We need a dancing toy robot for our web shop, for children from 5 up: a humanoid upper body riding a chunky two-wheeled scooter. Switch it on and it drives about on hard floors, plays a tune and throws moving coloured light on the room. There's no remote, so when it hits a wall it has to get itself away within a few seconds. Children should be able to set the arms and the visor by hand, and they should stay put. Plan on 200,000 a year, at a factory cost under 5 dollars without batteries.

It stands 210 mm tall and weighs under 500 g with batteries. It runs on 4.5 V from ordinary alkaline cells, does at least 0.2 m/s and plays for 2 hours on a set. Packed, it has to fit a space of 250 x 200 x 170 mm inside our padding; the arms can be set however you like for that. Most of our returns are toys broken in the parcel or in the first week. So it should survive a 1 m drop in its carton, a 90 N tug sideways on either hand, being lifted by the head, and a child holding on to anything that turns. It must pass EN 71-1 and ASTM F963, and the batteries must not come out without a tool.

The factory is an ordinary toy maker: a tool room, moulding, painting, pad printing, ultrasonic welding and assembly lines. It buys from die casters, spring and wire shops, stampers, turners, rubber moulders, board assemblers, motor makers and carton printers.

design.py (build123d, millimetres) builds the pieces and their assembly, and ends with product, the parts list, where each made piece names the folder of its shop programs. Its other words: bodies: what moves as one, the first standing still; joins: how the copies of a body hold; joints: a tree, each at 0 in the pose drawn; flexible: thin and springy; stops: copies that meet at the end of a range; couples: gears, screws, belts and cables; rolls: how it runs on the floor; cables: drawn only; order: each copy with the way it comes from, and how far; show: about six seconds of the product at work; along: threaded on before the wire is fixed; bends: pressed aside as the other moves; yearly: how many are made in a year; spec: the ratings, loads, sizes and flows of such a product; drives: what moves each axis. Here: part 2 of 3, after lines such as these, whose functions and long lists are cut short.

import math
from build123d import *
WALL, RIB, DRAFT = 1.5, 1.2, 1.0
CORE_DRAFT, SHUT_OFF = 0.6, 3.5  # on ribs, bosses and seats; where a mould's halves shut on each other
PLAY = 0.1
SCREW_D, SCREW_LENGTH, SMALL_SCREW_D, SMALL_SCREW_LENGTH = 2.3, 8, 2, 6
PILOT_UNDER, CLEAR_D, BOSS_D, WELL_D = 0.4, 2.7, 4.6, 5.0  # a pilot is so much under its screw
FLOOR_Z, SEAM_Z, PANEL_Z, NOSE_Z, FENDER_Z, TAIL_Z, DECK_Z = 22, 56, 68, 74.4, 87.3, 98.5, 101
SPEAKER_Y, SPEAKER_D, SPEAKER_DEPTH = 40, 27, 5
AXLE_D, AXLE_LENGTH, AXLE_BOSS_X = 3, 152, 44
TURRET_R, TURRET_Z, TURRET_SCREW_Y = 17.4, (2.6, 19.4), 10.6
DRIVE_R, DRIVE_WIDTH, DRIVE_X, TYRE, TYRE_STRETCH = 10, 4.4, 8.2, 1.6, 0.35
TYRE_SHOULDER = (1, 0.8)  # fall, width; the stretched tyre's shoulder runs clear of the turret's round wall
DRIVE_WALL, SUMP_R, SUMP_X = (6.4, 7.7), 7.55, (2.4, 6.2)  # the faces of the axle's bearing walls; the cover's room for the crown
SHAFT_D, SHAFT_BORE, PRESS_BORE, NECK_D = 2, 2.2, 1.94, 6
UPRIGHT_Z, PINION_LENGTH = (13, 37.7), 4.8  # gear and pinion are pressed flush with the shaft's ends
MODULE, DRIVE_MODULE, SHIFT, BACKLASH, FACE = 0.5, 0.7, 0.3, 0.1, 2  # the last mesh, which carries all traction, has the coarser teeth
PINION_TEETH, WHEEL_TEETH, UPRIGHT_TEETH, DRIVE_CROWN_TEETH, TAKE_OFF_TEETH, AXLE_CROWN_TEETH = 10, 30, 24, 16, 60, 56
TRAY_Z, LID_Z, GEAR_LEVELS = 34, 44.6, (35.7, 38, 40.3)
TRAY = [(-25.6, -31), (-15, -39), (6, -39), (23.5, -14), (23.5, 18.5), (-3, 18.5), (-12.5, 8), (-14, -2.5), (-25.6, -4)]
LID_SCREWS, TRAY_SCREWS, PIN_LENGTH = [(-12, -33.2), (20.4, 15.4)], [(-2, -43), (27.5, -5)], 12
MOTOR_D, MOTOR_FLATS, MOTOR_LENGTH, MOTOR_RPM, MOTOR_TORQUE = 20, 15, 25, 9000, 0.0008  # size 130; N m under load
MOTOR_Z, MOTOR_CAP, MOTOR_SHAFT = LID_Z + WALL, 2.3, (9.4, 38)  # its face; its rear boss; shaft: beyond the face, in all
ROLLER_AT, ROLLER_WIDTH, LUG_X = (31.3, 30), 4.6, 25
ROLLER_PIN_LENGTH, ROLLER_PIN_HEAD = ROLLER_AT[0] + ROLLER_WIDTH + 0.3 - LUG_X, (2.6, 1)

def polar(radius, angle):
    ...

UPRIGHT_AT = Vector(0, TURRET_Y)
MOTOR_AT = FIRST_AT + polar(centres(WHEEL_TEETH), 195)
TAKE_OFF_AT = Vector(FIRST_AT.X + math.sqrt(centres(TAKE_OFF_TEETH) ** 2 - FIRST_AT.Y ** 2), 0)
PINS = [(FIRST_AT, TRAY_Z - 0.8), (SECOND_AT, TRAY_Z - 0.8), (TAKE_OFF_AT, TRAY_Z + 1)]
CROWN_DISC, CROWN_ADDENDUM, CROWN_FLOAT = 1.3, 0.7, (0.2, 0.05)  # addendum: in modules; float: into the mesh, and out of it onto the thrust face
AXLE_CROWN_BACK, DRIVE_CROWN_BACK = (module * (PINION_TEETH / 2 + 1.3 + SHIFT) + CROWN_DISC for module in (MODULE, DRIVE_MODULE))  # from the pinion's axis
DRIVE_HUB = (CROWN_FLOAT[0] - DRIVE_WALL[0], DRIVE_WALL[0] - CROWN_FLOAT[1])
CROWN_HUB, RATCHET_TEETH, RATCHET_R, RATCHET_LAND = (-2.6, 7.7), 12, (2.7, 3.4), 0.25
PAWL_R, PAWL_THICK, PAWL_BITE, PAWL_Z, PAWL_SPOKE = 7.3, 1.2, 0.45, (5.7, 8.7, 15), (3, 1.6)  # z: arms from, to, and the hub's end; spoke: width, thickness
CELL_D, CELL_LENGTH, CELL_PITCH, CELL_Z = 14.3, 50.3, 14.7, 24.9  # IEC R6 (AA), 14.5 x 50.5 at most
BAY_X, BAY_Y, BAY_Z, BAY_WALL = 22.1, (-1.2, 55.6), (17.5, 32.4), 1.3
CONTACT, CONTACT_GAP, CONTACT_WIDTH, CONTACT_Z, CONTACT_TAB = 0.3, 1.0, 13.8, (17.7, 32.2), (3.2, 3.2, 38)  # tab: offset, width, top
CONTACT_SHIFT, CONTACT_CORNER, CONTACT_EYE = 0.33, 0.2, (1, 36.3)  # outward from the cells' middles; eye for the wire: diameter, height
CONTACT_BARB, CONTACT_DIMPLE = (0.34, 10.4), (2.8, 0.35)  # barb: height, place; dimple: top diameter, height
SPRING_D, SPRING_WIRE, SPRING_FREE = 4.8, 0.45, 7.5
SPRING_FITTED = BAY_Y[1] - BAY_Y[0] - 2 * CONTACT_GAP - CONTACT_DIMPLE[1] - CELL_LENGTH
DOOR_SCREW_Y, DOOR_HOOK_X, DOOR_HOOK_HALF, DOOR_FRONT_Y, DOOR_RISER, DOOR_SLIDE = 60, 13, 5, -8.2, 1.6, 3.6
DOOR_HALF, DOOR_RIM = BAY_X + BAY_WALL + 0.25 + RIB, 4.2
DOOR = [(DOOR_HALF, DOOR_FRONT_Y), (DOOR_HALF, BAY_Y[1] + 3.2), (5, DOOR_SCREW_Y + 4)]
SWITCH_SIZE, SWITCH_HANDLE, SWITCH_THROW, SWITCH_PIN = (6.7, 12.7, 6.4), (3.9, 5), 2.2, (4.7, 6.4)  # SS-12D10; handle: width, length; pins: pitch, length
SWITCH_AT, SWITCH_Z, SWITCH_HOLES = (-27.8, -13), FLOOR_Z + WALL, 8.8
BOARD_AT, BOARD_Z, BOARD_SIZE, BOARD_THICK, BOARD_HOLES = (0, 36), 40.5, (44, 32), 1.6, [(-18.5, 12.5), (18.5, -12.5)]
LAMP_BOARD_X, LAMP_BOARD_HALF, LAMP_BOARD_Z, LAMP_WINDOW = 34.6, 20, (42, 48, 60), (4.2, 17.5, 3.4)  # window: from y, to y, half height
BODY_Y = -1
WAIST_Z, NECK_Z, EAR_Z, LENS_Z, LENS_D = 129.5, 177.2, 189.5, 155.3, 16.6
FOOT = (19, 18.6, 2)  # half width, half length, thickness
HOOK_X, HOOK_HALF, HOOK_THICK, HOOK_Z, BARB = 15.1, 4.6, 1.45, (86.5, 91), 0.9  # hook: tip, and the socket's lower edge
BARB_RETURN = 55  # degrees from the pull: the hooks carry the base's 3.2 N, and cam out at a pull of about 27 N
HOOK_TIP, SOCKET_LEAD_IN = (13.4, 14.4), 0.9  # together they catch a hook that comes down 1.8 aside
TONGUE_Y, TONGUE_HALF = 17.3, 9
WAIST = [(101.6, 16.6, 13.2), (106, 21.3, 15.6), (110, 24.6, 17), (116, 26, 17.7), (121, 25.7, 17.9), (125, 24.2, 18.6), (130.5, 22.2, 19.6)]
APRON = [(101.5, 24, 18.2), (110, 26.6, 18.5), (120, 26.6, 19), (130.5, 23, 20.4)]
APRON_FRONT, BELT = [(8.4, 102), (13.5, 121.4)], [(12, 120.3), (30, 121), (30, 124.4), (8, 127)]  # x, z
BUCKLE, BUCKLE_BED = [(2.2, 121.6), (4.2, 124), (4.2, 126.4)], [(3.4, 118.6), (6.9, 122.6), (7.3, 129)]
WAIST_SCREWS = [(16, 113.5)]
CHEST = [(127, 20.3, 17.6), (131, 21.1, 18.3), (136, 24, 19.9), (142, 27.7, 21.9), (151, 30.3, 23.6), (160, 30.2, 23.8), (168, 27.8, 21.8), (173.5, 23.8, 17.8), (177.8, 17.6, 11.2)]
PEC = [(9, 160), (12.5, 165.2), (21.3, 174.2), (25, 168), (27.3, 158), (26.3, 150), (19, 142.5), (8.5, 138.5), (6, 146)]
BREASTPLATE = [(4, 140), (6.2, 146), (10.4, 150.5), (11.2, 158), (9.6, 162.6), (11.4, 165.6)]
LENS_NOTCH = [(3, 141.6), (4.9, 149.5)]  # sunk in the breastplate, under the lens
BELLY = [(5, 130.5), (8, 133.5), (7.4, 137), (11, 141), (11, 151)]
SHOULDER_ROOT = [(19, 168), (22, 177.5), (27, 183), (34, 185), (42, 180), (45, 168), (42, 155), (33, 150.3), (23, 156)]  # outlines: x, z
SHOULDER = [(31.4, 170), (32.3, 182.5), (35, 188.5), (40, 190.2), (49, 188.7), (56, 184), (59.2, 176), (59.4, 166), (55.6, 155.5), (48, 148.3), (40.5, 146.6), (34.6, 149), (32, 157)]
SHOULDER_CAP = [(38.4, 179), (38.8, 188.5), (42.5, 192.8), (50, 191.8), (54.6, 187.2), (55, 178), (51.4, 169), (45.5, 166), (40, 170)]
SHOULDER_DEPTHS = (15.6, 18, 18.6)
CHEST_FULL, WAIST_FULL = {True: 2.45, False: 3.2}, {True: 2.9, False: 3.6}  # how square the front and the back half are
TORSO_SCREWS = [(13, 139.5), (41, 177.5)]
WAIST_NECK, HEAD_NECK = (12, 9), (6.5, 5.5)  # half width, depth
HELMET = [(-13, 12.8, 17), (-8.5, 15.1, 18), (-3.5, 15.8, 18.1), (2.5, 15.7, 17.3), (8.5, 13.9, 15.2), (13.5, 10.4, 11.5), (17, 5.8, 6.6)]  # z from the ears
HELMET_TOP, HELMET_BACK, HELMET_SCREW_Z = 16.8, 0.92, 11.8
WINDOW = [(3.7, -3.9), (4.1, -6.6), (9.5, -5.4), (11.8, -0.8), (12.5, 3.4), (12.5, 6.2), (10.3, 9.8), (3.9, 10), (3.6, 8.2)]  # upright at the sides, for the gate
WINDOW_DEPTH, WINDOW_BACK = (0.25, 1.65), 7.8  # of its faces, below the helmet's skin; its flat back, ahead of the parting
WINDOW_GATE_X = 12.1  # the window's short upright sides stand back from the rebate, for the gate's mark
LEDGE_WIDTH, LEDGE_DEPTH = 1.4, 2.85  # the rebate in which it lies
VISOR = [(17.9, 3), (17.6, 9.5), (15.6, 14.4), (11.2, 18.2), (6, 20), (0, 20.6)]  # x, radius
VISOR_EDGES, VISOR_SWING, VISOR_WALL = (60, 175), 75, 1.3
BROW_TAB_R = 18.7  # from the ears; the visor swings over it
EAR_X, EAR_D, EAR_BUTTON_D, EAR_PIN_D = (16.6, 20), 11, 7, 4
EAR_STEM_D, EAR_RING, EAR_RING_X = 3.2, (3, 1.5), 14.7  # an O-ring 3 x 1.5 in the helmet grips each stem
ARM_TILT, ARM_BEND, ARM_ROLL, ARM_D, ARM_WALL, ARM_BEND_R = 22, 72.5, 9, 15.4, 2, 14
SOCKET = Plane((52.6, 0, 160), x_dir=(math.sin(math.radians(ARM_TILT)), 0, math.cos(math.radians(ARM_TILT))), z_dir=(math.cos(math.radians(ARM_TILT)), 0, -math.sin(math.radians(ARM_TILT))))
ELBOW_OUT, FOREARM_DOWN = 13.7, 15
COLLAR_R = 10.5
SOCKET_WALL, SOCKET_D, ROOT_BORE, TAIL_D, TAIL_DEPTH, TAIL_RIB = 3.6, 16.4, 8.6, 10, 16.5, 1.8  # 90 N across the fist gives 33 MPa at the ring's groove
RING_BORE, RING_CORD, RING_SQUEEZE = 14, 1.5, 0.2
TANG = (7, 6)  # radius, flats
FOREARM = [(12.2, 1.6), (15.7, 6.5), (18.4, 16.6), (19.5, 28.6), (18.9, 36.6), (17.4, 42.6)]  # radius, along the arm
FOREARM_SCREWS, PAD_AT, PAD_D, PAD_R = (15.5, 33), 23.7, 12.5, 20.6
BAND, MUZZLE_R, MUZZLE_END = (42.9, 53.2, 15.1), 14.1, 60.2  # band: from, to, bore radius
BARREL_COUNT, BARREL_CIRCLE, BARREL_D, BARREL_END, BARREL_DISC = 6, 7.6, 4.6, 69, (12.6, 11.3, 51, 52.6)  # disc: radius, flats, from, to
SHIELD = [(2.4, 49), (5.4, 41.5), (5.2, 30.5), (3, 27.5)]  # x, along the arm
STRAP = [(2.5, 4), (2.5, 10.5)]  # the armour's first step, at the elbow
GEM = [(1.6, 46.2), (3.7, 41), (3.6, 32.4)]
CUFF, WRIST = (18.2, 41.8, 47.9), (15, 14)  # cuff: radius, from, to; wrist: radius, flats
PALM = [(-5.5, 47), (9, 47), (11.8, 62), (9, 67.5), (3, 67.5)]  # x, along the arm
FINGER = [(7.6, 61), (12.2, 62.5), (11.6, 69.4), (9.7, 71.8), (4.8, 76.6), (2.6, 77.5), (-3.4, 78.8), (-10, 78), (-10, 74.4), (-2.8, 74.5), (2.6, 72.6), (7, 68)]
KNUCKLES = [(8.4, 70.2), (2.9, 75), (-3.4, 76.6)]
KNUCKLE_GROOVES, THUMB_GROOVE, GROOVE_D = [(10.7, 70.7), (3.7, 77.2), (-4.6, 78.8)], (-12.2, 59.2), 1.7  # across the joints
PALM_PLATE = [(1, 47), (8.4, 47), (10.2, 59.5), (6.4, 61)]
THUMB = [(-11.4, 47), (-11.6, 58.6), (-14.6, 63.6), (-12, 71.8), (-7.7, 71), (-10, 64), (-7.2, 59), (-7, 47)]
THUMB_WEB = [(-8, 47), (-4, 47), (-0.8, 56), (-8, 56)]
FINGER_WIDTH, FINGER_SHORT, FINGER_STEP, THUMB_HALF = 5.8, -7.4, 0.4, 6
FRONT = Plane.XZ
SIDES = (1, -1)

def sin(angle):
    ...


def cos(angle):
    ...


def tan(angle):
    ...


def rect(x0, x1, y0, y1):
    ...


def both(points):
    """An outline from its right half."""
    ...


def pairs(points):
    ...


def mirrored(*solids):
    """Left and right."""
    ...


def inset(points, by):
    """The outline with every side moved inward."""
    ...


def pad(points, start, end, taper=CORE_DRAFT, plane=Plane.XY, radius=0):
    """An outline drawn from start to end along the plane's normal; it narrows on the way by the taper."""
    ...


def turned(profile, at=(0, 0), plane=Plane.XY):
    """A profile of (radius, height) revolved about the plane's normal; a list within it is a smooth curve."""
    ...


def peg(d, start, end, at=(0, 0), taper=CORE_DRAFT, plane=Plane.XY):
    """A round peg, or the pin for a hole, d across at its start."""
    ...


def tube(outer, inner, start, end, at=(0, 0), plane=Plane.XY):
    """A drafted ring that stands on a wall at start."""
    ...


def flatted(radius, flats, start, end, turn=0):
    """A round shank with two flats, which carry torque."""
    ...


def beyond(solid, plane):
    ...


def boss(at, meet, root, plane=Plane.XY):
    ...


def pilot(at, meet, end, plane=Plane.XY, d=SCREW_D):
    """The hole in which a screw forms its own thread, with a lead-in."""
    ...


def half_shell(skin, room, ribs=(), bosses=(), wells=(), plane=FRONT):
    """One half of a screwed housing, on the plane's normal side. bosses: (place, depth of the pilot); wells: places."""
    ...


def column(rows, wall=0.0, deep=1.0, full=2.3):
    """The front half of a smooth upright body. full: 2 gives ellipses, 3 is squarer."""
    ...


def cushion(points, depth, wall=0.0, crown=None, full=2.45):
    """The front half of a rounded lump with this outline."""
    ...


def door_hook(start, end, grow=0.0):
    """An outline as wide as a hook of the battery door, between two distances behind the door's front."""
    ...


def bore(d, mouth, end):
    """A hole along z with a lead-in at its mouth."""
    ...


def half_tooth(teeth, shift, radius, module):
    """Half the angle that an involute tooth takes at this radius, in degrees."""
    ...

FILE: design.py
def spur(teeth, start, end, module=MODULE):
    """Involute teeth of 20 degrees, the first on +x. Pinions are shifted out, and their wheels in."""
    shift = SHIFT if teeth == PINION_TEETH else -SHIFT
    pitch = module * teeth / 2
    root, tip = pitch + module * (shift - 1.3), pitch + module * (shift + (0.85 if shift > 0 else 1))
    foot = max(root, pitch * cos(20))
    radii, edges = [root, (foot + tip) / 2 - 0.1, tip], []
    for k in range(teeth):
        rise, fall, following = ([polar(r, 360 * (k + step) / teeth + way * half_tooth(teeth, shift, r, module)) + Vector(0, 0, start) for r in radii] for step, way in ((0, -1), (0, 1), (1, -1)))
        edges += [Edge.make_three_point_arc(*rise), Edge.make_line(rise[2], fall[2]), Edge.make_three_point_arc(*fall[::-1]), Edge.make_line(fall[0], following[0])]
    return Solid.extrude(Face(Wire(edges)), (0, 0, end - start))


def crown(teeth, module, back):
    """A face gear about z for the pinion; z = 0 is the pinion's axis, and a gap lies on +x. Its flanks lean more the further out they are."""
    pitch, pinion = module * teeth / 2, module * PINION_TEETH / 2
    top, root = pinion - module * CROWN_ADDENDUM, back - CROWN_DISC
    inner, outer, sections = pitch * 0.98, pitch * 1.04 + 1.9 * module, []
    for r in (inner, outer):
        rolling = r * PINION_TEETH / teeth
        lean = math.tan(math.acos(pinion * cos(20) / rolling))
        half = rolling * math.radians(180 / PINION_TEETH - half_tooth(PINION_TEETH, SHIFT, rolling, module)) - BACKLASH / 2
        tip = max(top, rolling - (half - 0.08) / lean)
        widths = [min(half + (z - rolling) * lean, r * tan(180 / teeth) - 0.08) for z in (tip, root + 0.05)]
        sections.append(Wire.make_polygon([(r, -widths[0], tip), (r, widths[0], tip), (r, widths[1], root + 0.05), (r, -widths[1], root + 0.05)]))
    tooth = Solid.make_loft(sections, ruled=True)
    with BuildPart() as gear:
        add(peg(2 * outer + 0.1, root, back, taper=0))
        add([tooth.rotate(Axis.Z, 360 * (k + 0.5) / teeth) for k in range(teeth)])
    return gear.part


def make_drive_crown():
    """Its hub reaches from one bearing wall to the other, and so sets the depth of the mesh both ways."""
    start, end = DRIVE_HUB
    with BuildPart() as gear:
        add(crown(DRIVE_CROWN_TEETH, DRIVE_MODULE, DRIVE_CROWN_BACK))
        add([peg(SHAFT_D + 2.7, DRIVE_CROWN_BACK - CROWN_DISC / 2, face) for face in DRIVE_HUB])
        add([peg(SHAFT_BORE + 0.2, start, 0), bore(PRESS_BORE, -0.2, end + 1)], mode=Mode.SUBTRACT)
    return gear.part


def make_axle_crown():
    """It runs free on the main axle, and drives it through the ratchet on its back; a notch lies on +y and -y."""
    (start, end), pitch = CROWN_HUB, 360 / RATCHET_TEETH
    corners = [polar(r, pitch * (k + step) + side * math.degrees(RATCHET_LAND / 2 / r)) for k in range(RATCHET_TEETH) for r, step in zip(RATCHET_R, (0, 0.5)) for side in (-1, 1)]
    with BuildPart() as gear:
        add(crown(AXLE_CROWN_TEETH, MODULE, AXLE_CROWN_BACK))
        add(peg(AXLE_D + 2.8, AXLE_CROWN_BACK - CROWN_DISC / 2, start))
        with BuildSketch(Plane.XY.offset(AXLE_CROWN_BACK)):
            Polygon(*corners, align=None)
        extrude(amount=end - AXLE_CROWN_BACK)
        add(bore(AXLE_D + 0.2, end, start - 1), mode=Mode.SUBTRACT)
    return gear.part


def make_clutch_pawl():
    """It is pressed on the main axle. The noses of its two arms lie unstrained in the crown's ratchet, and ride over it either way when a dome is held."""
    (low, high, end), (width, thick) = PAWL_Z, PAWL_SPOKE
    tip, inner, outer = RATCHET_R[1] - PAWL_BITE, PAWL_R - PAWL_THICK / 2, PAWL_R + PAWL_THICK / 2
    with BuildPart() as pawl:
        with BuildSketch(Plane.XY.offset(low)):
            Circle(outer)
            Circle(inner, mode=Mode.SUBTRACT)
            Polygon(*rect(-0.75, 2 * outer, -2 * outer, 2 * outer), align=None, mode=Mode.INTERSECT)
            for side in SIDES:
                Polygon(*[(x, side * y) for x, y in both([(0.22, tip), (0.75, tip + 0.68), (0.75, PAWL_R)])][::side], align=None)
            Polygon(*rect(inner - 0.4, outer + 0.5, -width / 2, width / 2), align=None)
        extrude(amount=high - low)
        add([pad(rect(0, outer + 0.5, -width / 2, width / 2), high, high + thick, DRAFT), peg(AXLE_D + 2.6, high, end)])
        add(bore(AXLE_D - 0.02, end, high - 1), mode=Mode.SUBTRACT)
    return pawl.part


def pinion_gear(module):
    with BuildPart() as pinion:
        add(spur(PINION_TEETH, 0, PINION_LENGTH, module))
        add(bore(PRESS_BORE, PINION_LENGTH, -1), mode=Mode.SUBTRACT)
    return pinion.part


def make_pinion():
    return pinion_gear(MODULE)


def make_drive_pinion():
    return pinion_gear(DRIVE_MODULE)


def make_compound_gear():
    with BuildPart() as gear:
        add(spur(WHEEL_TEETH, 0, FACE))
        add(spur(PINION_TEETH, GEAR_LEVELS[0] - GEAR_LEVELS[1] - 0.1, 0))
        Hole(SHAFT_BORE / 2)
    return gear.part


def make_take_off_gear():
    with BuildPart() as gear:
        add(spur(TAKE_OFF_TEETH, 0, FACE))
        add(spur(PINION_TEETH, FACE, LID_Z - 0.3 - GEAR_LEVELS[1]))
        Hole(SHAFT_BORE / 2)
    return gear.part


def make_upright_gear():
    with BuildPart() as gear:
        add(spur(UPRIGHT_TEETH, 0, FACE))
        add(peg(4.4, 0, -2.2))
        add(bore(PRESS_BORE, -2.2, FACE + 1), mode=Mode.SUBTRACT)
    return gear.part


def shaft(d, length):
    with BuildPart() as rod:
        Cylinder(d / 2, length, align=(Align.CENTER, Align.CENTER, Align.MIN))
        chamfer(rod.edges().filter_by(GeomType.CIRCLE), 0.25)
    return rod.part


def make_main_axle():
    return shaft(AXLE_D, AXLE_LENGTH)


def make_drive_axle():
    return shaft(SHAFT_D, 2 * (DRIVE_X + DRIVE_WIDTH))


def make_upright_shaft():
    return shaft(SHAFT_D, UPRIGHT_Z[1] - UPRIGHT_Z[0])


def make_gear_pin():
    return shaft(SHAFT_D, PIN_LENGTH)


def make_roller_pin():
    with BuildPart() as pin:
        Cylinder(AXLE_D / 2, ROLLER_PIN_LENGTH, align=(Align.CENTER, Align.CENTER, Align.MAX))
        chamfer(pin.edges().group_by(Axis.Z)[0], 0.3)
        Cylinder(*ROLLER_PIN_HEAD, align=(Align.CENTER, Align.CENTER, Align.MIN))
        fillet(pin.edges().group_by(Axis.Z)[-1], 0.3)
    return pin.part


def dished_wheel(radius, width, hole, rim):
    """A wheel about z, cored from both faces down to a web."""
    hub, web = hole / 2 + 1.3, 0.7
    with BuildPart() as wheel:
        add(turned([(0, 0), *rim, (0, width)]))
        for face, way in ((0, 1), (width, -1)):
            floor = width / 2 - way * web
            add(turned([(hub, face), (radius - 1.4, face), (radius - 1.5, floor), (hub + 0.1, floor)]), mode=Mode.SUBTRACT)
        add(bore(hole, 0, width + 1), mode=Mode.SUBTRACT)
    return wheel.part


def make_roller():
    return dished_wheel(DRIVE_R - 0.2, ROLLER_WIDTH, AXLE_D + 0.25, [(DRIVE_R - 0.6, 0), (DRIVE_R - 0.05, 0.6), (DRIVE_R, ROLLER_WIDTH / 2), (DRIVE_R - 0.05, ROLLER_WIDTH - 0.6), (DRIVE_R - 0.6, ROLLER_WIDTH)])


def tyre_seat():
    """The rim's ridge keeps the stretched tyre on."""
    r = DRIVE_R - TYRE
    return [(r - 0.3, 0), (r + 0.1, DRIVE_WIDTH / 2), (r - 0.3, DRIVE_WIDTH)]


def make_drive_wheel():
    return dished_wheel(DRIVE_R - TYRE - 0.2, DRIVE_WIDTH, PRESS_BORE, tyre_seat())


def make_tyre():
    fall, width = TYRE_SHOULDER
    with BuildPart() as tyre:
        with BuildSketch(Plane.XZ):
            Polygon(*[(r - TYRE_STRETCH, z) for r, z in tyre_seat()[::-1]], (DRIVE_R - fall, 0), (DRIVE_R, width), (DRIVE_R, DRIVE_WIDTH - width), (DRIVE_R - fall, DRIVE_WIDTH), align=None)
        revolve(axis=Axis.Z)
    return tyre.part


# ---------------------------------------------------------------- turret and gearbox

def drive_axle_seat():
    return peg(SHAFT_BORE, -DRIVE_X, DRIVE_X, (0, 0), 0, Plane.YZ)


def turret_half(height, plane):
    """A cup about the swivel, split on the drive axle, with a bearing wall inside each wheel."""
    walls = mirrored(pad(rect(*DRIVE_WALL, -20, 20), 0, height, -CORE_DRAFT, plane))
    screws = [(0, side * TURRET_SCREW_Y) for side in SIDES]
    joint = dict(bosses=[(at, height - 1.2) for at in screws]) if plane.z_dir.Z > 0 else dict(wells=screws)
    chord = math.sqrt((DRIVE_R + 0.8) ** 2 - (height - 1.4) ** 2)
    with BuildPart() as half:
        add(half_shell(peg(2 * TURRET_R, 0, height, taper=DRAFT, plane=plane), peg(2 * (TURRET_R - 1.3), -1, height - 1.4, taper=DRAFT, plane=plane), walls, plane=plane, **joint))
        add(mirrored(pad(rect(DRIVE_X - 0.35, DRIVE_X + DRIVE_WIDTH + 0.4, -chord, chord), height - 1.5, height + 1, 0, plane)), mode=Mode.SUBTRACT)
        add(drive_axle_seat(), mode=Mode.SUBTRACT)
    return half.part


def make_turret():
    height = TURRET_Z[1] - DRIVE_R
    top = TRAY_Z - 4 - DRIVE_R
    with BuildPart() as turret:
        add(turret_half(height, Plane.XY))
        add(peg(NECK_D, height, top))
        add(turned([(0, 0), (SHAFT_BORE / 2, 0), (SHAFT_BORE / 2, height + 1.5), (1.55, height + 2), (1.65, top), (0, top)]), mode=Mode.SUBTRACT)
    return turret.part


def make_turret_cover():
    """A sump in its floor encloses the crown."""
    plane, depth, wall = Plane((0, 0, 0), x_dir=(1, 0, 0), z_dir=(0, 0, -1)), DRIVE_R - TURRET_Z[0], 0.95
    with BuildPart() as cover:
        add(turret_half(depth, plane))
        add(beyond(peg(2 * (SUMP_R + wall), SUMP_X[0] - RIB, SUMP_X[1] + RIB, taper=0, plane=Plane.YZ), plane.offset(depth - 0.5)))
        add(peg(2 * SUMP_R, *SUMP_X, taper=0, plane=Plane.YZ), mode=Mode.SUBTRACT)
    return cover.part


def make_gearbox_tray():
    floor = TRAY_Z + 1.4
    with BuildPart() as tray:
        add(pad(inset(TRAY, -0.1), TRAY_Z, LID_Z, radius=2.7))
        add(pad(inset(TRAY, 1.3), LID_Z, floor, radius=1.3), mode=Mode.SUBTRACT)
        with BuildSketch(Plane.XY.offset(TRAY_Z)):
            for at, turn in zip(TRAY_SCREWS, (90, 180)):
                with Locations(Location(Vector(at) + polar(1.5, turn), turn)):
                    SlotOverall(9.6, 6.6)
                with Locations(at):
                    Circle(CLEAR_D / 2, mode=Mode.SUBTRACT)
        extrude(amount=1.4)
        add([boss(at, LID_Z + 0.5, floor - 0.2) for at in LID_SCREWS])
        add([pilot(at, LID_Z + 0.5, floor) for at in LID_SCREWS], mode=Mode.SUBTRACT)
        # pin seats; each gear rests on its own
        for (at, foot), top in zip(PINS, (GEAR_LEVELS[1] - 0.2, GEAR_LEVELS[0] - 0.2, GEAR_LEVELS[1] - 0.1)):
            add(peg(3.9, floor - 0.2, top, at))
            if foot < TRAY_Z:
                add(peg(4.4, TRAY_Z, foot - 1, at))
            add(bore(SHAFT_D + 0.05, top, foot).translate(at), mode=Mode.SUBTRACT)
        # the turret's journal and thrust face, and above it the upright shaft's bearing
        seat = GEAR_LEVELS[0] - 2.3
        add(turned([(NECK_D / 2 + 0.15, TURRET_Z[1] + 0.05), (NECK_D / 2 + 1.5, TURRET_Z[1] + 0.05), (NECK_D / 2 + 1.7, TRAY_Z), (0, TRAY_Z), (0, seat - 3), (NECK_D / 2 + 0.03, seat - 3)], UPRIGHT_AT))
        add(turned([(0, seat - 4), (SHAFT_BORE / 2, seat - 4), (SHAFT_BORE / 2, seat), (2.6, seat), (2.7, floor), (0, floor)], UPRIGHT_AT), mode=Mode.SUBTRACT)
    return tray.part


def motor_outline(grow, start, end, taper=0):
    return peg(MOTOR_D + 2 * grow, start, end, taper=taper) & pad(rect(-MOTOR_FLATS / 2 - grow, MOTOR_FLATS / 2 + grow, -20, 20), start, end, taper)


def make_gearbox_lid():
    x = TAKE_OFF_AT.X
    with BuildPart() as lid:
        add(pad(TRAY, LID_Z, MOTOR_Z, DRAFT, radius=2.6))
        add(motor_outline(1.45, MOTOR_Z, MOTOR_Z + 13, CORE_DRAFT).translate(MOTOR_AT))
        add(motor_outline(0.05, MOTOR_Z, MOTOR_Z + 14, -0.5).translate(MOTOR_AT), mode=Mode.SUBTRACT)
        add(peg(6.3, LID_Z - 1, MOTOR_Z + 1, MOTOR_AT, 0), mode=Mode.SUBTRACT)
        # the window for the axle crown, a thrust pad behind its mesh, and a fork at the other end of its hub
        fork, thrust = x + CROWN_HUB[0] - CROWN_FLOAT[0], x + AXLE_CROWN_BACK + CROWN_FLOAT[1]
        add(pad(rect(x + 1.6, thrust + 0.7, -12.6, 12.6), LID_Z - 1, MOTOR_Z + 1, 0), mode=Mode.SUBTRACT)
        add(pad([(thrust, LID_Z), (thrust + 1, LID_Z), (thrust + 1, MOTOR_Z), (thrust + 0.45, MOTOR_Z), (thrust, MOTOR_Z - 0.7)], -3, 3, 0, FRONT))
        add(pad(rect(fork - WALL, fork + 0.05, -5, 5), MOTOR_Z, SEAM_Z + 2.5, 0.5))
        add(pad([(-1.9, SEAM_Z - 1.9), (1.9, SEAM_Z - 1.9), (2.2, SEAM_Z + 3), (-2.2, SEAM_Z + 3)], x - 6, x, 0, Plane.YZ), mode=Mode.SUBTRACT)
        for (at, foot), low in zip(PINS, (GEAR_LEVELS[2] + FACE + 0.2, GEAR_LEVELS[1] + FACE + 0.2, LID_Z - 0.1)):
            top = foot + PIN_LENGTH + PLAY
            add(peg(3.75, LID_Z + 0.1, low, at, 0.5))
            if top > MOTOR_Z - 0.5:
                add(peg(3.9, LID_Z + 0.1, top + 1, at))
            add(bore(SHAFT_D + 0.05, low, top).translate(at), mode=Mode.SUBTRACT)
        for at in LID_SCREWS:
            add([peg(BOSS_D + 2 * PLAY, LID_Z - 1, LID_Z + 0.5, at, 0), peg(CLEAR_D, LID_Z, MOTOR_Z + 1, at, 0)], mode=Mode.SUBTRACT)
    return lid.part


def make_motor():
    """Size 130, shaft down; z = 0 is its face."""
    with BuildPart() as motor:
        add(motor_outline(0, 0, MOTOR_LENGTH))
        add([peg(6.15, -1.7, 0, taper=0), peg(10, MOTOR_LENGTH, MOTOR_LENGTH + MOTOR_CAP, taper=0)])
        with Locations(*[(-MOTOR_FLATS / 2 - 1, side * 4, MOTOR_LENGTH - 2) for side in SIDES]):
            Box(2.4, 1.6, 0.3)
        Hole(SHAFT_D / 2 + 0.02)
    return motor.part


def make_motor_shaft():
    return shaft(SHAFT_D, MOTOR_SHAFT[1])


# ---------------------------------------------------------------- cells and electrics

def make_battery_door():
    """A shallow tray: its rim goes round the bay's walls, and two ribs lie between the cells. Its toes reach 3.2 over the chassis's floor."""
    top, toe = BAY_Z[0], FLOOR_Z + WALL + PLAY
    with BuildPart() as door:
        add([pad(both(DOOR), top, top - WALL, DRAFT, radius=1.7), pad(both(DOOR), top, top + DOOR_RIM, radius=1.7)])
        add(pad(inset(both(DOOR), RIB), top, top + DOOR_RIM + 1, -CORE_DRAFT, radius=0.5), mode=Mode.SUBTRACT)
        add(mirrored(pad(rect(CELL_PITCH / 2 - 0.55, CELL_PITCH / 2 + 0.55, BAY_Y[0] + 2.6, BAY_Y[1] - 2.4 - DOOR_SLIDE), top, top + DOOR_RIM)))
        add(mirrored(pad(door_hook(0, DOOR_RISER), top, toe + WALL), pad(door_hook(0.3 - DOOR_SLIDE, 0.5, -0.2), toe, toe + WALL, 0)))
        add([peg(CLEAR_D, top - 2, top + 1, (0, DOOR_SCREW_Y), 0), peg(4.4, top - 0.5, top + 1, (0, DOOR_SCREW_Y), 0)], mode=Mode.SUBTRACT)
    return door.part


def make_screw_keeper():
    with BuildPart() as washer:
        Cylinder(2, 0.5, align=(Align.CENTER, Align.CENTER, Align.MIN))
        Hole(SCREW_D / 2)
    return washer.part


def contact_outline(width, tab=False):
    """Flat, with its lower edge on the x axis. A barb on each side digs into the slot."""
    height, (offset, tab_width, tab_top) = CONTACT_Z[1] - CONTACT_Z[0], CONTACT_TAB
    lug = [(offset + side * tab_width / 2, y) for side, y in ((1, height), (1, tab_top - CONTACT_Z[0]), (-1, tab_top - CONTACT_Z[0]), (-1, height))]
    barb, place = CONTACT_BARB
    edge = [(width / 2, 0), (width / 2, place - 0.4), (width / 2 + barb, place), (width / 2, place + 1.8), (width / 2, height)]
    return [*edge, *(lug if tab else []), *((-x, y) for x, y in reversed(edge))]


def dimples(*places):
    """One at each cell: it reaches the shortest plus pip of IEC R6 past the lips, or centres the spring."""
    return [(x, CELL_Z - CONTACT_Z[0]) for x in places]


END_DIMPLES, BRIDGE_DIMPLES = dimples(-CONTACT_SHIFT), dimples(CONTACT_SHIFT - CELL_PITCH / 2, CONTACT_SHIFT + CELL_PITCH / 2)


def contact(points, bumps, eyes=()):
    top, height = CONTACT_DIMPLE
    with BuildPart() as plate:
        with BuildSketch() as blank:
            Polygon(*points, align=None)
            fillet(blank.vertices(), CONTACT_CORNER)
            for at in eyes:
                with Locations(at):
                    Circle(CONTACT_EYE[0] / 2, mode=Mode.SUBTRACT)
        extrude(amount=CONTACT)
        for level, mode in ((CONTACT, Mode.ADD), (0, Mode.SUBTRACT)):
            with Locations(*[(x, y, level) for x, y in bumps]):
                Cone(top / 2 + height, top / 2, height, align=(Align.CENTER, Align.CENTER, Align.MIN), mode=mode)
    return plate.part


def make_end_contact():
    return contact(contact_outline(CONTACT_WIDTH, tab=True), END_DIMPLES, [(CONTACT_TAB[0], CONTACT_EYE[1] - CONTACT_Z[0])])


def make_bridge_contact():
    return contact(contact_outline(CONTACT_WIDTH + CELL_PITCH), BRIDGE_DIMPLES)


def make_cell_spring():
    """The coil's envelope, as fitted: it presses with 5.7 N."""
    with BuildPart() as spring:
        Cylinder(SPRING_D / 2, SPRING_FITTED, align=(Align.CENTER, Align.CENTER, Align.MIN))
        Hole(SPRING_D / 2 - SPRING_WIRE)
    return spring.part


def make_cell():
    r, shoulder = CELL_D / 2, CELL_LENGTH - 1.2
    return turned([(0, 0), (r - 0.4, 0), (r, 0.5), (r, shoulder - 0.5), (r - 0.4, shoulder), (2.55, shoulder), (2.55, CELL_LENGTH), (0, CELL_LENGTH)])


def make_switch():
    """SS-12D10: z = 0 is its face, and the slider points down."""
    (pitch, length), handle = SWITCH_PIN, SWITCH_HANDLE[0]
    with BuildPart() as switch:
        Box(*SWITCH_SIZE, align=(Align.CENTER, Align.CENTER, Align.MIN))
        with Locations(*[(0, k * pitch, SWITCH_SIZE[2]) for k in (-1, 0, 1)]):
            Box(1.3, 0.8, length, align=(Align.CENTER, Align.CENTER, Align.MIN))
        Box(handle + PLAY, handle + SWITCH_THROW, 6, mode=Mode.SUBTRACT)
        with Locations((0, 0, 2)):
            Box(5.4 + PLAY, 7 + SWITCH_THROW, 2 + PLAY, mode=Mode.SUBTRACT)
    return switch.part


def make_switch_slider():
    handle, length = SWITCH_HANDLE
    with BuildPart() as slider:
        with Locations((0, 0, 2)):
            Box(5.4, 7, 2)
            Box(handle, handle, length + 2, align=(Align.CENTER, Align.CENTER, Align.MAX))
    return slider.part


def make_switch_clamp():
    """A bar that holds the switch down on the floor; the pins pass through its slot."""
    with BuildPart() as clamp:
        with BuildSketch():
            RectangleRounded(SWITCH_SIZE[0], 2 * SWITCH_HOLES + BOSS_D + 0.6, 1.5)
            RectangleRounded(2.2, 2 * SWITCH_PIN[0] + 1.8, 0.5, mode=Mode.SUBTRACT)
            with Locations(*[(0, side * SWITCH_HOLES) for side in SIDES]):
                Circle(SMALL_SCREW_D / 2 + 0.2, mode=Mode.SUBTRACT)
        extrude(amount=WALL)
    return clamp.part


def make_speaker():
    """It faces +z from z = 0."""
    r = SPEAKER_D / 2
    return turned([(0, -1), (r - 1.5, -0.4), (r - 1.5, 0), (r, 0), (r, -2.4), (8, -3.2), (7, -SPEAKER_DEPTH), (0, -SPEAKER_DEPTH)])


def make_main_board():
    with BuildPart() as board:
        with BuildSketch():
            RectangleRounded(*BOARD_SIZE, 1.5)
            with Locations(*BOARD_HOLES):
                Circle(CLEAR_D / 2, mode=Mode.SUBTRACT)
        extrude(amount=BOARD_THICK)
    return board.part


def lamp_board_outline():
    """About the axle, which passes through the notch in its upper edge."""
    low, shoulder, top = (z - SEAM_Z for z in LAMP_BOARD_Z)
    return both([(LAMP_BOARD_HALF - 2.4, low), (LAMP_BOARD_HALF - 2.4, shoulder), (LAMP_BOARD_HALF, shoulder), (LAMP_BOARD_HALF, top), (2.4, top), (2.4, -2.4)])


def make_lamp_board():
    with BuildPart() as board:
        with BuildSketch() as shape:
            Polygon(*lamp_board_outline(), align=None)
            fillet(shape.vertices(), 0.5)
        extrude(amount=BOARD_THICK)
    return board.part


def screw(d, length):
    """A pan-head tapping screw."""
    head, height = 0.95 * d, 0.83 * d
    return turned([(0, -length), (0.1 * d, -length), (d / 2, 0.8 * d - length), (d / 2, 0), (head, 0), (head, 0.48 * d), (0.64 * d, height), (0, height)])


def make_screw():
    return screw(SCREW_D, SCREW_LENGTH)


def make_switch_screw():
    return screw(SMALL_SCREW_D, SMALL_SCREW_LENGTH)


# ---------------------------------------------------------------- waist, torso and head, split across the body

def slab(z0, z1, half=80, depth=40):
    """The space between two heights, drafted away from the parting."""
    return pad(rect(-half, half, z0, z1), 0, depth, CORE_DRAFT, FRONT)


def neck(size, face):
    """A hollow spigot under a face; its flange is trapped in the piece below. Gives the outside and the inside."""
    half, depth = size
    flange = face - WALL - 0.5
    outside = slab(flange - 1, face + 1, half, depth).fuse(slab(flange - WALL, flange, half + 2, depth + 2))
    return outside, pad(rect(-half + WALL, half - WALL, flange - 3, face + 3), -1, depth - WALL, SHUT_OFF, FRONT)


def neck_hole(size, face):
    return slab(face - WALL - 1, face + 1, size[0] + PLAY, size[1] + PLAY)


def turned_back(half):
    """Back halves are drawn like front halves, then mirrored about the parting."""
    return half.mirror(FRONT)


def waist_half(front):
    (half, length, thick), full = FOOT, WAIST_FULL[front]
    armour = (column(WAIST, -1, full=full) & pad(both(BELT), 0, 30, 1, FRONT)).fuse(column(APRON, full=full) & pad(both(APRON_FRONT), 10, 25, 3, FRONT))
    if front:
        armour = armour.cut(pad(both(BUCKLE_BED), 16, 23, -6, FRONT, 2.4)).fuse(column(WAIST, -1.3, full=full) & pad(both(BUCKLE), 17, 22, 6, FRONT, 1.4))
    skin = column(WAIST, full=full).fuse(armour)
    skin = (skin & slab(DECK_Z + 1, WAIST_Z)).fuse(pad(rect(-half, half, DECK_Z, DECK_Z + thick), 0, length, CORE_DRAFT, FRONT))
    behind_apron = column(APRON, WALL, full=full) & pad(both([(6.4, 102), (9.4, 116)]), 8, 25, 3, FRONT)
    room = column(WAIST, WALL, full=full).fuse(behind_apron) & pad(rect(-40, 40, DECK_Z + WALL, WAIST_Z - WALL), -1, 30, CORE_DRAFT, FRONT)
    screws = pairs(WAIST_SCREWS)
    tip, catch = HOOK_Z
    crest = catch + 0.05 - BARB / tan(BARB_RETURN)
    hook = [(HOOK_X - HOOK_THICK, DECK_Z + 1), (HOOK_X, DECK_Z + 1), (HOOK_X, catch + 0.05), (HOOK_X + BARB, crest), (HOOK_X + BARB, crest - 0.5), (HOOK_TIP[1], tip), (HOOK_TIP[0], tip), (HOOK_X - HOOK_THICK + 0.2, catch)]
    with BuildPart() as waist:
        add(half_shell(skin, room, **(dict(bosses=[(at, 14) for at in screws]) if front else dict(wells=screws))))
        add(neck_hole(WAIST_NECK, WAIST_Z), mode=Mode.SUBTRACT)
        add(mirrored(pad(hook, 0, HOOK_HALF, CORE_DRAFT, FRONT)))
        add(pad(rect(-TONGUE_HALF, TONGUE_HALF, DECK_Z - 1.2, DECK_Z + 1), TONGUE_Y, length - 0.1, 0, FRONT))
    return waist.part


def make_waist_front():
    return waist_half(True)


def make_waist_back():
    return turned_back(waist_half(False))

def socket_face(depth):
    """The plane across the arm's swivel so far inside the shoulder, drafted; its normal points inward."""
    return Plane(SOCKET.offset(-depth).origin, z_dir=-SOCKET.z_dir + Vector(0, tan(DRAFT), 0))


def torso_body(front, wall=0.0):
    root, shell, cap = SHOULDER_DEPTHS
    shoulder = beyond(cushion(SHOULDER, shell, wall, (42, 170)), socket_face(wall and SOCKET_WALL))
    shoulder = shoulder.fuse(cushion(SHOULDER_ROOT, root, wall), cushion(SHOULDER_CAP, cap, wall, (45.5, 176)))
    full = CHEST_FULL[front]
    chest = column(CHEST, wall, full=full)
    if front and not wall:
        proud = column(CHEST, -0.7, full=full)
        chest = chest.fuse(*(proud & pad([(side * x, z) for x, z in PEC], 5, 30, 2, FRONT, 1.5) for side in SIDES))
        chest = chest.fuse(column(CHEST, -0.4, full=full) & pad(both(BELLY), 12, 30, 2, FRONT))
        chest = chest.fuse(column(CHEST, -1.2, full=full) & pad(both(BREASTPLATE), 17, 30, 3, FRONT).cut(pad(both(LENS_NOTCH), 19, 30, -3, FRONT)))
    return (chest & slab(WAIST_Z + PLAY + wall, NECK_Z - wall)).fuse(*mirrored(shoulder))


def socket_openings():
    return mirrored(turned([(0, 1), (SOCKET_D / 2 + 0.3, 1), (SOCKET_D / 2, -0.4), (SOCKET_D / 2, -SOCKET_WALL - 0.5), (0, -SOCKET_WALL - 0.5)], plane=SOCKET))


def tail_bearing():
    """A rib across the swivel's axis, in which the arm's tail turns; it runs into the shoulder's screw boss"""
    across = Plane(SOCKET.origin, x_dir=SOCKET.x_dir, z_dir=(0, -1, 0))
    along = math.copysign(1, across.y_dir.dot(SOCKET.z_dir))
    return pad(rect(-11, 10.5, *sorted((-along * TAIL_DEPTH, -along * (TAIL_DEPTH + TAIL_RIB)))), 0, 22, -0.5, across).cut(peg(TAIL_D + 0.25, -25, 0, taper=0, plane=SOCKET))


def torso_half(front):
    screws = pairs(TORSO_SCREWS)
    outside, inside = neck(WAIST_NECK, WAIST_Z + PLAY)
    with BuildPart() as torso:
        add(half_shell(torso_body(front), torso_body(front, WALL), mirrored(tail_bearing()), **(dict(bosses=[(at, 16) for at in screws]) if front else dict(wells=screws))))
        add(outside)
        add([inside, neck_hole(HEAD_NECK, NECK_Z), *socket_openings()], mode=Mode.SUBTRACT)
        if front:
            add(tube(LENS_D + 2 * RIB + 0.4, LENS_D - 1, 22.6, 19.5, (0, LENS_Z), FRONT))
            add(turned([(0, 19), (LENS_D / 2, 19), (LENS_D / 2, 23), (LENS_D / 2 + 1.8, 25.4), (0, 25.4)], (0, LENS_Z), FRONT), mode=Mode.SUBTRACT)
    return torso.part


def make_torso_front():
    return torso_half(True)


def make_torso_back():
    return turned_back(torso_half(False))


def make_chest_lens():
    """Axis z, out of the chest; z is measured from the body's middle."""
    r = LENS_D / 2 - 0.18
    with BuildPart() as lens:
        with BuildSketch(Plane.XZ):
            with BuildLine():
                outer = RadiusArc((0, 29.2), (r, 23.2), r + 0.45)
                inner = RadiusArc((0, 27.9), (r - 1.3, 22.9), r - 0.85)
                Polyline(outer @ 1, (r + 0.04, 19.5), (r + 1.3, 19.5), (r + 1.3, 18.3), (r - 1.2, 18.3), inner @ 1)
                Line(inner @ 0, outer @ 0)
            make_face()
        revolve(axis=Axis.Z)
    return lens.part


def ray(angle, radius):
    """(y, z) of a point so many degrees up from straight ahead of the ears."""
    return -radius * cos(angle), radius * sin(angle)


def ear_holes():
    """The bearings of the ear pins, each with a groove that squeezes its O-ring by a fifth."""
    bore, groove, half = EAR_STEM_D / 2 + 0.08, EAR_STEM_D / 2 + (1 - RING_SQUEEZE) * EAR_RING[1], 0.6 * EAR_RING[1]
    sides = [(bore, EAR_RING_X - half), (groove, EAR_RING_X - half + 0.05), (groove, EAR_RING_X + half - 0.05), (bore, EAR_RING_X + half)]
    return mirrored(turned([(0, 11), (bore, 11), *sides, (bore, EAR_X[0] + 1), (0, EAR_X[0] + 1)], plane=Plane.YZ))


def helmet_half(front):
    """About the ears' axis."""
    deep, floor = 1 if front else HELMET_BACK, NECK_Z + PLAY - EAR_Z
    skin = column(HELMET, 0, deep)
    if front:
        skin = skin.fuse(column(HELMET, -0.5) & pad(inset(both(WINDOW[1:-1]), -1.5), 5, 25, 2, FRONT, 2))
    skin &= slab(floor, HELMET_TOP)
    ear = turned([(0, 12.5), (8, 12.5), (7.6, EAR_X[0] - 0.9), (6.4, EAR_X[0] - 0.35), (0, EAR_X[0] - PLAY)], plane=Plane.YZ)
    skin = skin.fuse(*mirrored(beyond(ear, FRONT)))
    lowered = VISOR_EDGES[0] - VISOR_SWING
    if front:
        # the brow tab, and the chin tab that stops the visor
        brow = pad([(-8, 8.4), (-16.6, 8.6), *(ray(angle, BROW_TAB_R) for angle in (36, 47, 57)), (-6, 16)], -4, 4, 0, Plane.YZ) & pad(rect(-3.4, 3.4, 0, 20), 0, 25, DRAFT, FRONT)
        jaw = pad([ray(lowered, 16), ray(lowered, 20.6), (-19.9, -7.5), (-18.9, floor + 0.25), (-14, floor + 0.2)], -5, 5, 0, Plane.YZ) & pad([(-4.1, -13), (4.1, -13), (3.2, -3), (-3.2, -3)], 0, 25, DRAFT, FRONT)
        skin = skin.fuse(brow, jaw)
    else:
        # the nape tab, which stops the raised visor
        raised = 180 - VISOR_EDGES[1]
        skin = skin.fuse(pad([(-14, 1.75), (-20.2, 20.2 * tan(raised) - 0.1), (-20.2, 0), (-14, -3.5)], -4, 4, 0, Plane.YZ) & pad(rect(-3.4, 3.4, -9, 9), 0, 25, DRAFT, FRONT))
    room = column(HELMET, WALL, deep) & slab(floor + WALL, HELMET_TOP - WALL)
    if front:
        room = room.cut(pad(inset(both(WINDOW[1:-1]), -RIB), WINDOW_BACK - RIB, 22, -DRAFT, FRONT).cut(column(HELMET, LEDGE_DEPTH)))
    outside, inside = neck(HEAD_NECK, floor)
    screw_at = (0, HELMET_SCREW_Z)
    bearing = pad(rect(EAR_RING_X - 1.7, EAR_X[0], -3.7, 3.7), 0, 14, -CORE_DRAFT, FRONT) & column(HELMET, WALL / 2, deep)
    with BuildPart() as helmet:
        add(half_shell(skin, room, **(dict(bosses=[(screw_at, 10)]) if front else dict(wells=[screw_at]))))
        add([outside, *mirrored(bearing)])
        add([inside, *ear_holes()], mode=Mode.SUBTRACT)
        if front:
            add(pad(both(WINDOW), WINDOW_BACK, 22, -0.5, FRONT).cut(column(HELMET, WINDOW_DEPTH[1])), mode=Mode.SUBTRACT)
            add(window_opening(), mode=Mode.SUBTRACT)
    return helmet.part


def window_opening():
    """What the ledge leaves open behind the window."""
    return pad(inset(both(WINDOW), LEDGE_WIDTH), WINDOW_BACK - RIB - 0.5, 22, -DRAFT, FRONT)


def make_helmet_front():
    return helmet_half(True)


def make_helmet_back():
    return turned_back(helmet_half(False))


def make_face_window():
    """Smoked clear ABS. It is cemented onto the helmet's ledge, which takes a push on the face."""
    with BuildPart() as window:
        add(column(HELMET, WINDOW_DEPTH[0]) & pad(inset(both(WINDOW), 0.03), WINDOW_BACK, 22, 0, FRONT) & pad(rect(-WINDOW_GATE_X, WINDOW_GATE_X, -20, 20), 0, 25, 0, FRONT))
        add(column(HELMET, WINDOW_DEPTH[1]), mode=Mode.SUBTRACT)
    return window.part


def visor_shell(wall=0.0):
    """The whole surface of revolution about the ears."""
    points = inset(both(VISOR), wall)
    return turned([(0, points[0][0]), [(r, x) for x, r in points], (0, points[-1][0])], plane=Plane.YZ)


def visor_sector():
    """The visor is drawn with its middle on +z."""
    half = (VISOR_EDGES[1] - VISOR_EDGES[0]) / 2
    return pad([(0, 0), *(ray(90 + half * k, 70) for k in (-1, 0, 1))], -50, 50, 0, Plane.YZ)


def make_visor():
    with BuildPart() as visor:
        add(visor_shell().cut(visor_shell(VISOR_WALL)) & visor_sector())
        x, r = VISOR[3]
        add(mirrored(turned([(r - 0.35, x - 0.15), (r + 0.9, x - 1), (r + 0.2, x + 1.2)], plane=Plane.YZ)), mode=Mode.SUBTRACT)
        add(mirrored(turned([(0, EAR_X[0]), (EAR_D / 2, EAR_X[0] + 0.15), (EAR_D / 2, EAR_X[1] - 0.6), (EAR_D / 2 - 0.6, EAR_X[1]), (0, EAR_X[1])], plane=Plane.YZ)))
        add(visor_eyes(), mode=Mode.SUBTRACT)
    return visor.part


def visor_eyes():
    return mirrored(peg(EAR_PIN_D + 0.06, EAR_X[0] - 1, EAR_X[1] + 1, taper=0, plane=Plane.YZ))


def make_ear_pin():
    """Axis z, measured from the head's middle. It is glued into the visor; the O-ring on its stem holds the visor where it is set."""
    r, stem, (inner, outer) = EAR_PIN_D / 2, EAR_STEM_D / 2, EAR_X
    with BuildPart() as pin:
        with BuildSketch(Plane.XZ):
            with BuildLine():
                button = RadiusArc((0, outer + 1.7), (EAR_BUTTON_D / 2, outer + 0.7), 6.7)
                Polyline(button @ 1, (EAR_BUTTON_D / 2, outer), (r, outer), (r, inner + 0.2), (stem, inner - PLAY), (stem, inner - 4), (stem - 0.4, inner - 5), (0, inner - 5), button @ 0)
            make_face()
        revolve(axis=Axis.Z)
    return pin.part


# ---------------------------------------------------------------- arms; z runs down the forearm and x points outward

def upper_arm_half(pegs):
    """The half on -y, with two pegs or their sockets. The origin is the elbow, where the swivel's axis meets the forearm's."""
    swivel = Plane(Vector(sin(ARM_BEND), 0, cos(ARM_BEND)) * -ELBOW_OUT, x_dir=(-cos(ARM_BEND), 0, sin(ARM_BEND)), z_dir=(sin(ARM_BEND), 0, cos(ARM_BEND)))
    run, r, journal = ARM_BEND_R * tan(ARM_BEND / 2), ARM_D / 2, SOCKET_D / 2 - 0.125
    straight, groove, inside = ELBOW_OUT - run, SOCKET_D / 2 - (1 - RING_SQUEEZE) * RING_CORD, -SOCKET_WALL - 0.2
    flange, tail, tail_end = journal + 1.5, TAIL_D / 2, -TAIL_DEPTH - TAIL_RIB - 1

    def bend(radius):
        return Solid.revolve(Face(Wire.make_circle(radius, Plane.XY.offset(run).rotated((0, 0, 90)))), ARM_BEND, Axis((-ARM_BEND_R, 0, run), (0, 1, 0)))

    with BuildPart() as arm:
        add(bend(r))
        add(turned([(0, straight), (r, straight), [(r + 0.1, straight - 0.3), (r + 1.2, 1.8), (COLLAR_R, 1.1)], (COLLAR_R, 0.35), (journal, 0.1),
                    (journal, -0.7), [(groove + 0.5, -0.76), (groove + 0.15, -0.93), (groove, -1.3)], [(groove, -2.3), (groove + 0.15, -2.67), (groove + 0.5, -2.84)], (journal, -2.9),
                    (journal, inside), (flange, inside - 0.15), (flange, inside - 1.4), (groove, inside - 1.7), (tail, 1.5 - TAIL_DEPTH), (tail, tail_end), (0, tail_end - 0.3)], plane=swivel))
        top = FOREARM_DOWN
        add(turned([(0, run), (r, run), (r, top - 0.3), (0, top)]))
        add(flatted(*TANG, top - 1, top + 10.5))
        add(turned([(0, top + 2), (r, top + 2.3), (r, top + 3.3), (0, top + 3.9)]))
        add([bend(r - ARM_WALL), turned([(0, run), (r - ARM_WALL, run), (r - ARM_WALL, top - 4), (3.9, top - 1), (3.9, top + 9), (0, top + 9.3)]),
             turned([(0, straight), (r - ARM_WALL, straight), (r - ARM_WALL, 3), (ROOT_BORE / 2, -0.5), (ROOT_BORE / 2, inside - 2), (tail - 1.7, 1.5 - TAIL_DEPTH), (tail - 1.7, tail_end + WALL), (0, tail_end + RIB)], plane=swivel)], mode=Mode.SUBTRACT)
        split(bisect_by=FRONT)
        for at, wall in (((-ARM_BEND_R * (1 - cos(ARM_BEND / 2)), run - ARM_BEND_R * sin(ARM_BEND / 2)), r - 0.8), ((0, top + 5), 4.5)):
            add(peg(3.6, 0, wall, at, -CORE_DRAFT, FRONT))
            add(peg(1.6, 0, -2, at, 2, FRONT) if pegs else peg(1.7, 0, wall - 0.8, at, CORE_DRAFT, FRONT), mode=Mode.ADD if pegs else Mode.SUBTRACT)
    return arm.part


def make_upper_arm_a():
    return upper_arm_half(True)


def make_upper_arm_b():
    return turned_back(upper_arm_half(False))


def o_ring(bore, cord):
    with BuildPart() as ring:
        Torus((bore + cord) / 2, cord / 2)
    return ring.part


def make_friction_ring():
    return o_ring(RING_BORE, RING_CORD)


def make_visor_ring():
    return o_ring(*EAR_RING)


def forearm_body(wall, end):
    """The gauntlet; end closes its profile toward the wrist."""
    curve = [(r - wall * 1.05, z + wall * 0.5 * (k < 2)) for k, (r, z) in enumerate(FOREARM)]
    if wall:
        return turned([(0, wall + 0.2), curve[:-1] + end[:1], *end[1:]])
    return turned([(0, -0.2), (11, 0.2), (11.6, 0.7), (11.7, 1.5), curve, *end])


def tang_seat(turn):
    return flatted(TANG[0] + PLAY, TANG[1] + PLAY, -1, 2.5, turn)


def cannon_mouth():
    radius, flats, start, end = BARREL_DISC
    return turned([(0, start - 2.5), (radius - 1.4, start - 2.5), (radius - 1.4, end + 1.3), (MUZZLE_R - 1.6, end + 1.6), (MUZZLE_R - 1.5, MUZZLE_END + 1), (0, MUZZLE_END + 1)])


def wrist_seat():
    return flatted(WRIST[0] + PLAY, WRIST[1] + PLAY, CUFF[1] - 2.2, CUFF[1] + 2)


def forearm_half(cannon, front):
    """Drawn on -y, with the origin at the elbow end."""
    start, end, seat = BAND
    turn = -ARM_ROLL if front else ARM_ROLL
    if cannon:
        disc = BARREL_DISC
        skin = forearm_body(0, [(seat, start), (seat - 0.1, end), (MUZZLE_R + 0.1, end + 0.15), (MUZZLE_R, MUZZLE_END - 0.8), (MUZZLE_R - 0.7, MUZZLE_END), (0, MUZZLE_END + 0.8)])
        room = forearm_body(WALL, [(16.2, start - 1.8), (seat - WALL, start - 1.4), (seat - WALL, disc[2] - 1.6), (0, disc[2] - 0.6)])
    else:
        skin = beyond(forearm_body(0, [(0, 44)]), Plane((0, 0, CUFF[1] - PLAY), z_dir=(0, tan(DRAFT), -1)))
        room = forearm_body(WALL, [(16.7, CUFF[1] - 1.75), (0, CUFF[1] - 0.6)])
    # round pads and studs on the seam, one of each a side
    pads = mirrored(turned([(0, 15), (PAD_D / 2 + 0.3, 15), (PAD_D / 2, PAD_R - 0.8), (PAD_D / 2 - 0.6, PAD_R - 0.3), (0, PAD_R)], (0, PAD_AT), Plane.YZ), Solid.make_sphere(1.7).translate((12.6, 0, 3)))
    skin = beyond(skin.fuse(*pads), FRONT)
    if cannon and front:
        armour = turned([(0, 8), [(r + 0.8, z) for r, z in FOREARM[1:-1]], (0, 36.6)])
        skin = skin.fuse(armour & pad(both([(4.6, 29), (4.2, 16), (3, 14.6), (3, 9.6)]), 10, 25, 3, FRONT))
        strap = turned([(0, 1), [(r + 0.45, z) for r, z in FOREARM[:-2]], (0, 28.6)])
        skin = skin.fuse(strap & pad(both(STRAP), 10, 25, 3, FRONT))
        skin = skin.fuse(pad(both(SHIELD), 13.8, 25, DRAFT, FRONT) & shield_slope())
        skin = skin.cut(*(peg(3.4, 18.1, 22, (x, 24), -10, FRONT) for x in (-4.9, 4.9)))
    rib = pad(rect(-20, 20, 8, 10.2), 0, 20, -0.5, FRONT).cut(flatted(TANG[0] + PLAY, TANG[1] + PLAY, 0, 12, turn))
    screws = [(0, z) for z in FOREARM_SCREWS]
    with BuildPart() as forearm:
        add(half_shell(skin, room, [rib], **(dict(bosses=[(at, 15.5) for at in screws]) if front else dict(wells=screws))))
        add(tang_seat(turn), mode=Mode.SUBTRACT)
        if cannon:
            add([cannon_mouth(), flatted(disc[0] + PLAY, disc[1] + PLAY, disc[2] - 0.05, disc[3] + 0.05)], mode=Mode.SUBTRACT)
            if front:
                add(pad(both(GEM), 25, 15.6, 0, FRONT).cut(shield_slope(-1.2)), mode=Mode.SUBTRACT)
        else:
            add(wrist_seat(), mode=Mode.SUBTRACT)
    return forearm.part


def shield_slope(lift=0.0):
    """What lies under the sloping face of the cannon's shield."""
    return pad([(0, 20), (-20.9 - lift, 20), (-20.9 - lift, 31), (-17 - lift, 49.5), (0, 49.5)], -10, 10, 0, Plane.YZ)


def make_right_forearm_front():
    return forearm_half(True, True)


def make_right_forearm_back():
    return turned_back(forearm_half(True, False))


def make_left_forearm_front():
    return turned_back(forearm_half(False, True))


def make_left_forearm_back():
    return forearm_half(False, False)


def make_cannon_band():
    start, end, seat = BAND
    with BuildPart() as band:
        with BuildSketch(Plane.XZ):
            Polygon((seat + 0.45, start + 0.05), (16.7, start + 0.05), (16.4, end - 1.3), (16.1, end - 0.9), (seat + 0.08, end - 0.9), (seat + 0.17, start + 0.5), align=None)
        revolve(axis=Axis.Z)
        add(band_notch(), mode=Mode.SUBTRACT)
    return band.part


def band_notch():
    return pad(inset(both(SHIELD), -PLAY), 13, 18, 0, FRONT)


def make_cannon_sight():
    with BuildPart() as sight:
        short = [*GEM[:-1], (GEM[-1][0], GEM[-1][1] + 0.5)]  # room for the gate's mark
        add(pad(inset(both(short), 0.03), 12, 25, 0, FRONT) & shield_slope(0.7))
        add(shield_slope(-1.2), mode=Mode.SUBTRACT)
        add(mirrored(pad(rect(0.8, 1.4, GEM[2][1], GEM[1][1] + 2), 12, 25, -CORE_DRAFT, FRONT).cut(shield_slope(0.45))), mode=Mode.SUBTRACT)
    return sight.part


def make_barrels():
    radius, flats, start, end = BARREL_DISC
    r = BARREL_D / 2
    with BuildPart() as barrels:
        add(flatted(radius, flats, start, end))
        add(tube(2 * BARREL_CIRCLE + RIB, 2 * BARREL_CIRCLE - RIB, end, MUZZLE_END - 1.2))  # a web ties the barrels inside the muzzle
        for k in range(BARREL_COUNT):
            at = polar(BARREL_CIRCLE, 360 * k / BARREL_COUNT - ARM_ROLL)
            add(turned([(0, end), (r + 0.2, end), (r, BARREL_END - 2.4), (r - 0.2, BARREL_END - 2.3), (r - 0.25, BARREL_END), (0, BARREL_END)], at))
            add([peg(2.2, start, BARREL_END - 6, at), peg(1.5, BARREL_END, BARREL_END - 4.5, at)], mode=Mode.SUBTRACT)
    return barrels.part


def fist_core():
    """The room in cuff and palm, open toward the forearm."""
    radius, start, end = CUFF
    cuff = peg(2 * (WRIST[0] - RIB), start - 5, end - 1.2, taper=DRAFT) & pad(rect(-20, 20, RIB - WRIST[1], WRIST[1] - RIB), start - 5, end, DRAFT)
    return cuff.fuse(pad([(-3.6, 45), (7.6, 45), (7.4, 64.5), (3.6, 64.5)], -12, 12, 0, FRONT) & pad(rect(-20, 20, -9.9, 9.9), 45, 70, DRAFT))


def digit(points, start, end):
    """A finger, thumb or palm from the parting outward, with its edges rounded."""
    solid = pad(points, start, end, DRAFT, FRONT, 1.2)
    return solid.fillet(0.6, solid.faces().sort_by(Axis.Y)[0].edges())


def make_fist():
    radius, start, end = CUFF
    with BuildPart() as fist:
        add(turned([(0, start - 0.05), (13.5, start - 0.05), (17.5, start + 0.3), (17.7, start + 1.2), (17, start + 1.7), [(17.7, start + 2.2), (radius, start + 3.9), (16.6, end - 0.2)], (0, end + 1)]))
        add(flatted(*WRIST, start - 3.4, start + 0.5))
        add(turned([(0, start - 3.9), (16.3, start - 3.2), (16.3, start - 2.1), (0, start - 1)]) & flatted(17, 15.4, 30, 50))
        outer = inset([(max(x, FINGER_SHORT), z) for x, z in FINGER], 0.45)
        knuckles = [peg(1.9, 2 * FINGER_WIDTH - 1.5, 2 * FINGER_WIDTH - 0.5, at, 12, FRONT) for at in KNUCKLES]
        grooves = [peg(GROOVE_D, -1, 2 * FINGER_WIDTH, at, -DRAFT, FRONT) for at in (*KNUCKLE_GROOVES, THUMB_GROOVE)]
        fingers = digit(FINGER, 0, FINGER_WIDTH).fuse(digit(outer, 0, 2 * FINGER_WIDTH - 0.9), *knuckles).cut(*grooves[:-1])
        hand = [digit(PALM, 0, 2 * FINGER_WIDTH), digit(THUMB, 0, THUMB_HALF).cut(grooves[-1]), pad(THUMB_WEB, 0, RIB, DRAFT, FRONT)]
        hand.append(pad(PALM_PLATE, 2 * FINGER_WIDTH - 0.1, 2 * FINGER_WIDTH + 0.4, 20, FRONT))
        for at, d, face in (((7.6, 63.6), 6.2, 2 * FINGER_WIDTH), ((-9.2, 53.6), 3.2, THUMB_HALF)):
            hand.append(turned([(0, face - 1), (d / 2, face - 1), (d / 2 - 0.2, face + 0.7), (d / 3, face + 0.7), (d / 4, face + 0.4), (0, face + 1)], at, FRONT))
        half = hand[0].fuse(*hand[1:])
        add([half.fuse(fingers), turned_back(half.fuse(fingers.translate((0, 0, -FINGER_STEP))))])
        add(fist_core(), mode=Mode.SUBTRACT)
    return fist.part


# ---------------------------------------------------------------- places

def meshed(driver_at, driver_turn, driver_teeth, at, teeth):
    """The turn at which a gear's teeth fall between those of its mate."""
    line = math.degrees(math.atan2(at.Y - driver_at.Y, at.X - driver_at.X))
    return line + 180 + 180 / teeth + (line - driver_turn) * driver_teeth / teeth


def arm_places(side, swing):
    """The upper arm's and the forearm's place, and the swivel's direction."""
    swivel, down, ahead = Vector(side * cos(ARM_TILT), 0, -sin(ARM_TILT)), Vector(-side * sin(ARM_TILT), 0, -cos(ARM_TILT)), Vector(0, -1, 0)
    bent = down * cos(swing) + ahead * sin(swing)
    elbow = Vector(side * SOCKET.origin.X, BODY_Y, SOCKET.origin.Z) + swivel * ELBOW_OUT
    upper = Plane(elbow, x_dir=swivel * sin(ARM_BEND) - bent * cos(ARM_BEND), z_dir=swivel * cos(ARM_BEND) + bent * sin(ARM_BEND)).location
    return upper, upper * Location((0, 0, FOREARM_DOWN), (0, 0, -side * ARM_ROLL)), Plane(elbow - swivel * ELBOW_OUT, z_dir=swivel)


def along(origin, way):
    return Plane(origin, z_dir=way).location
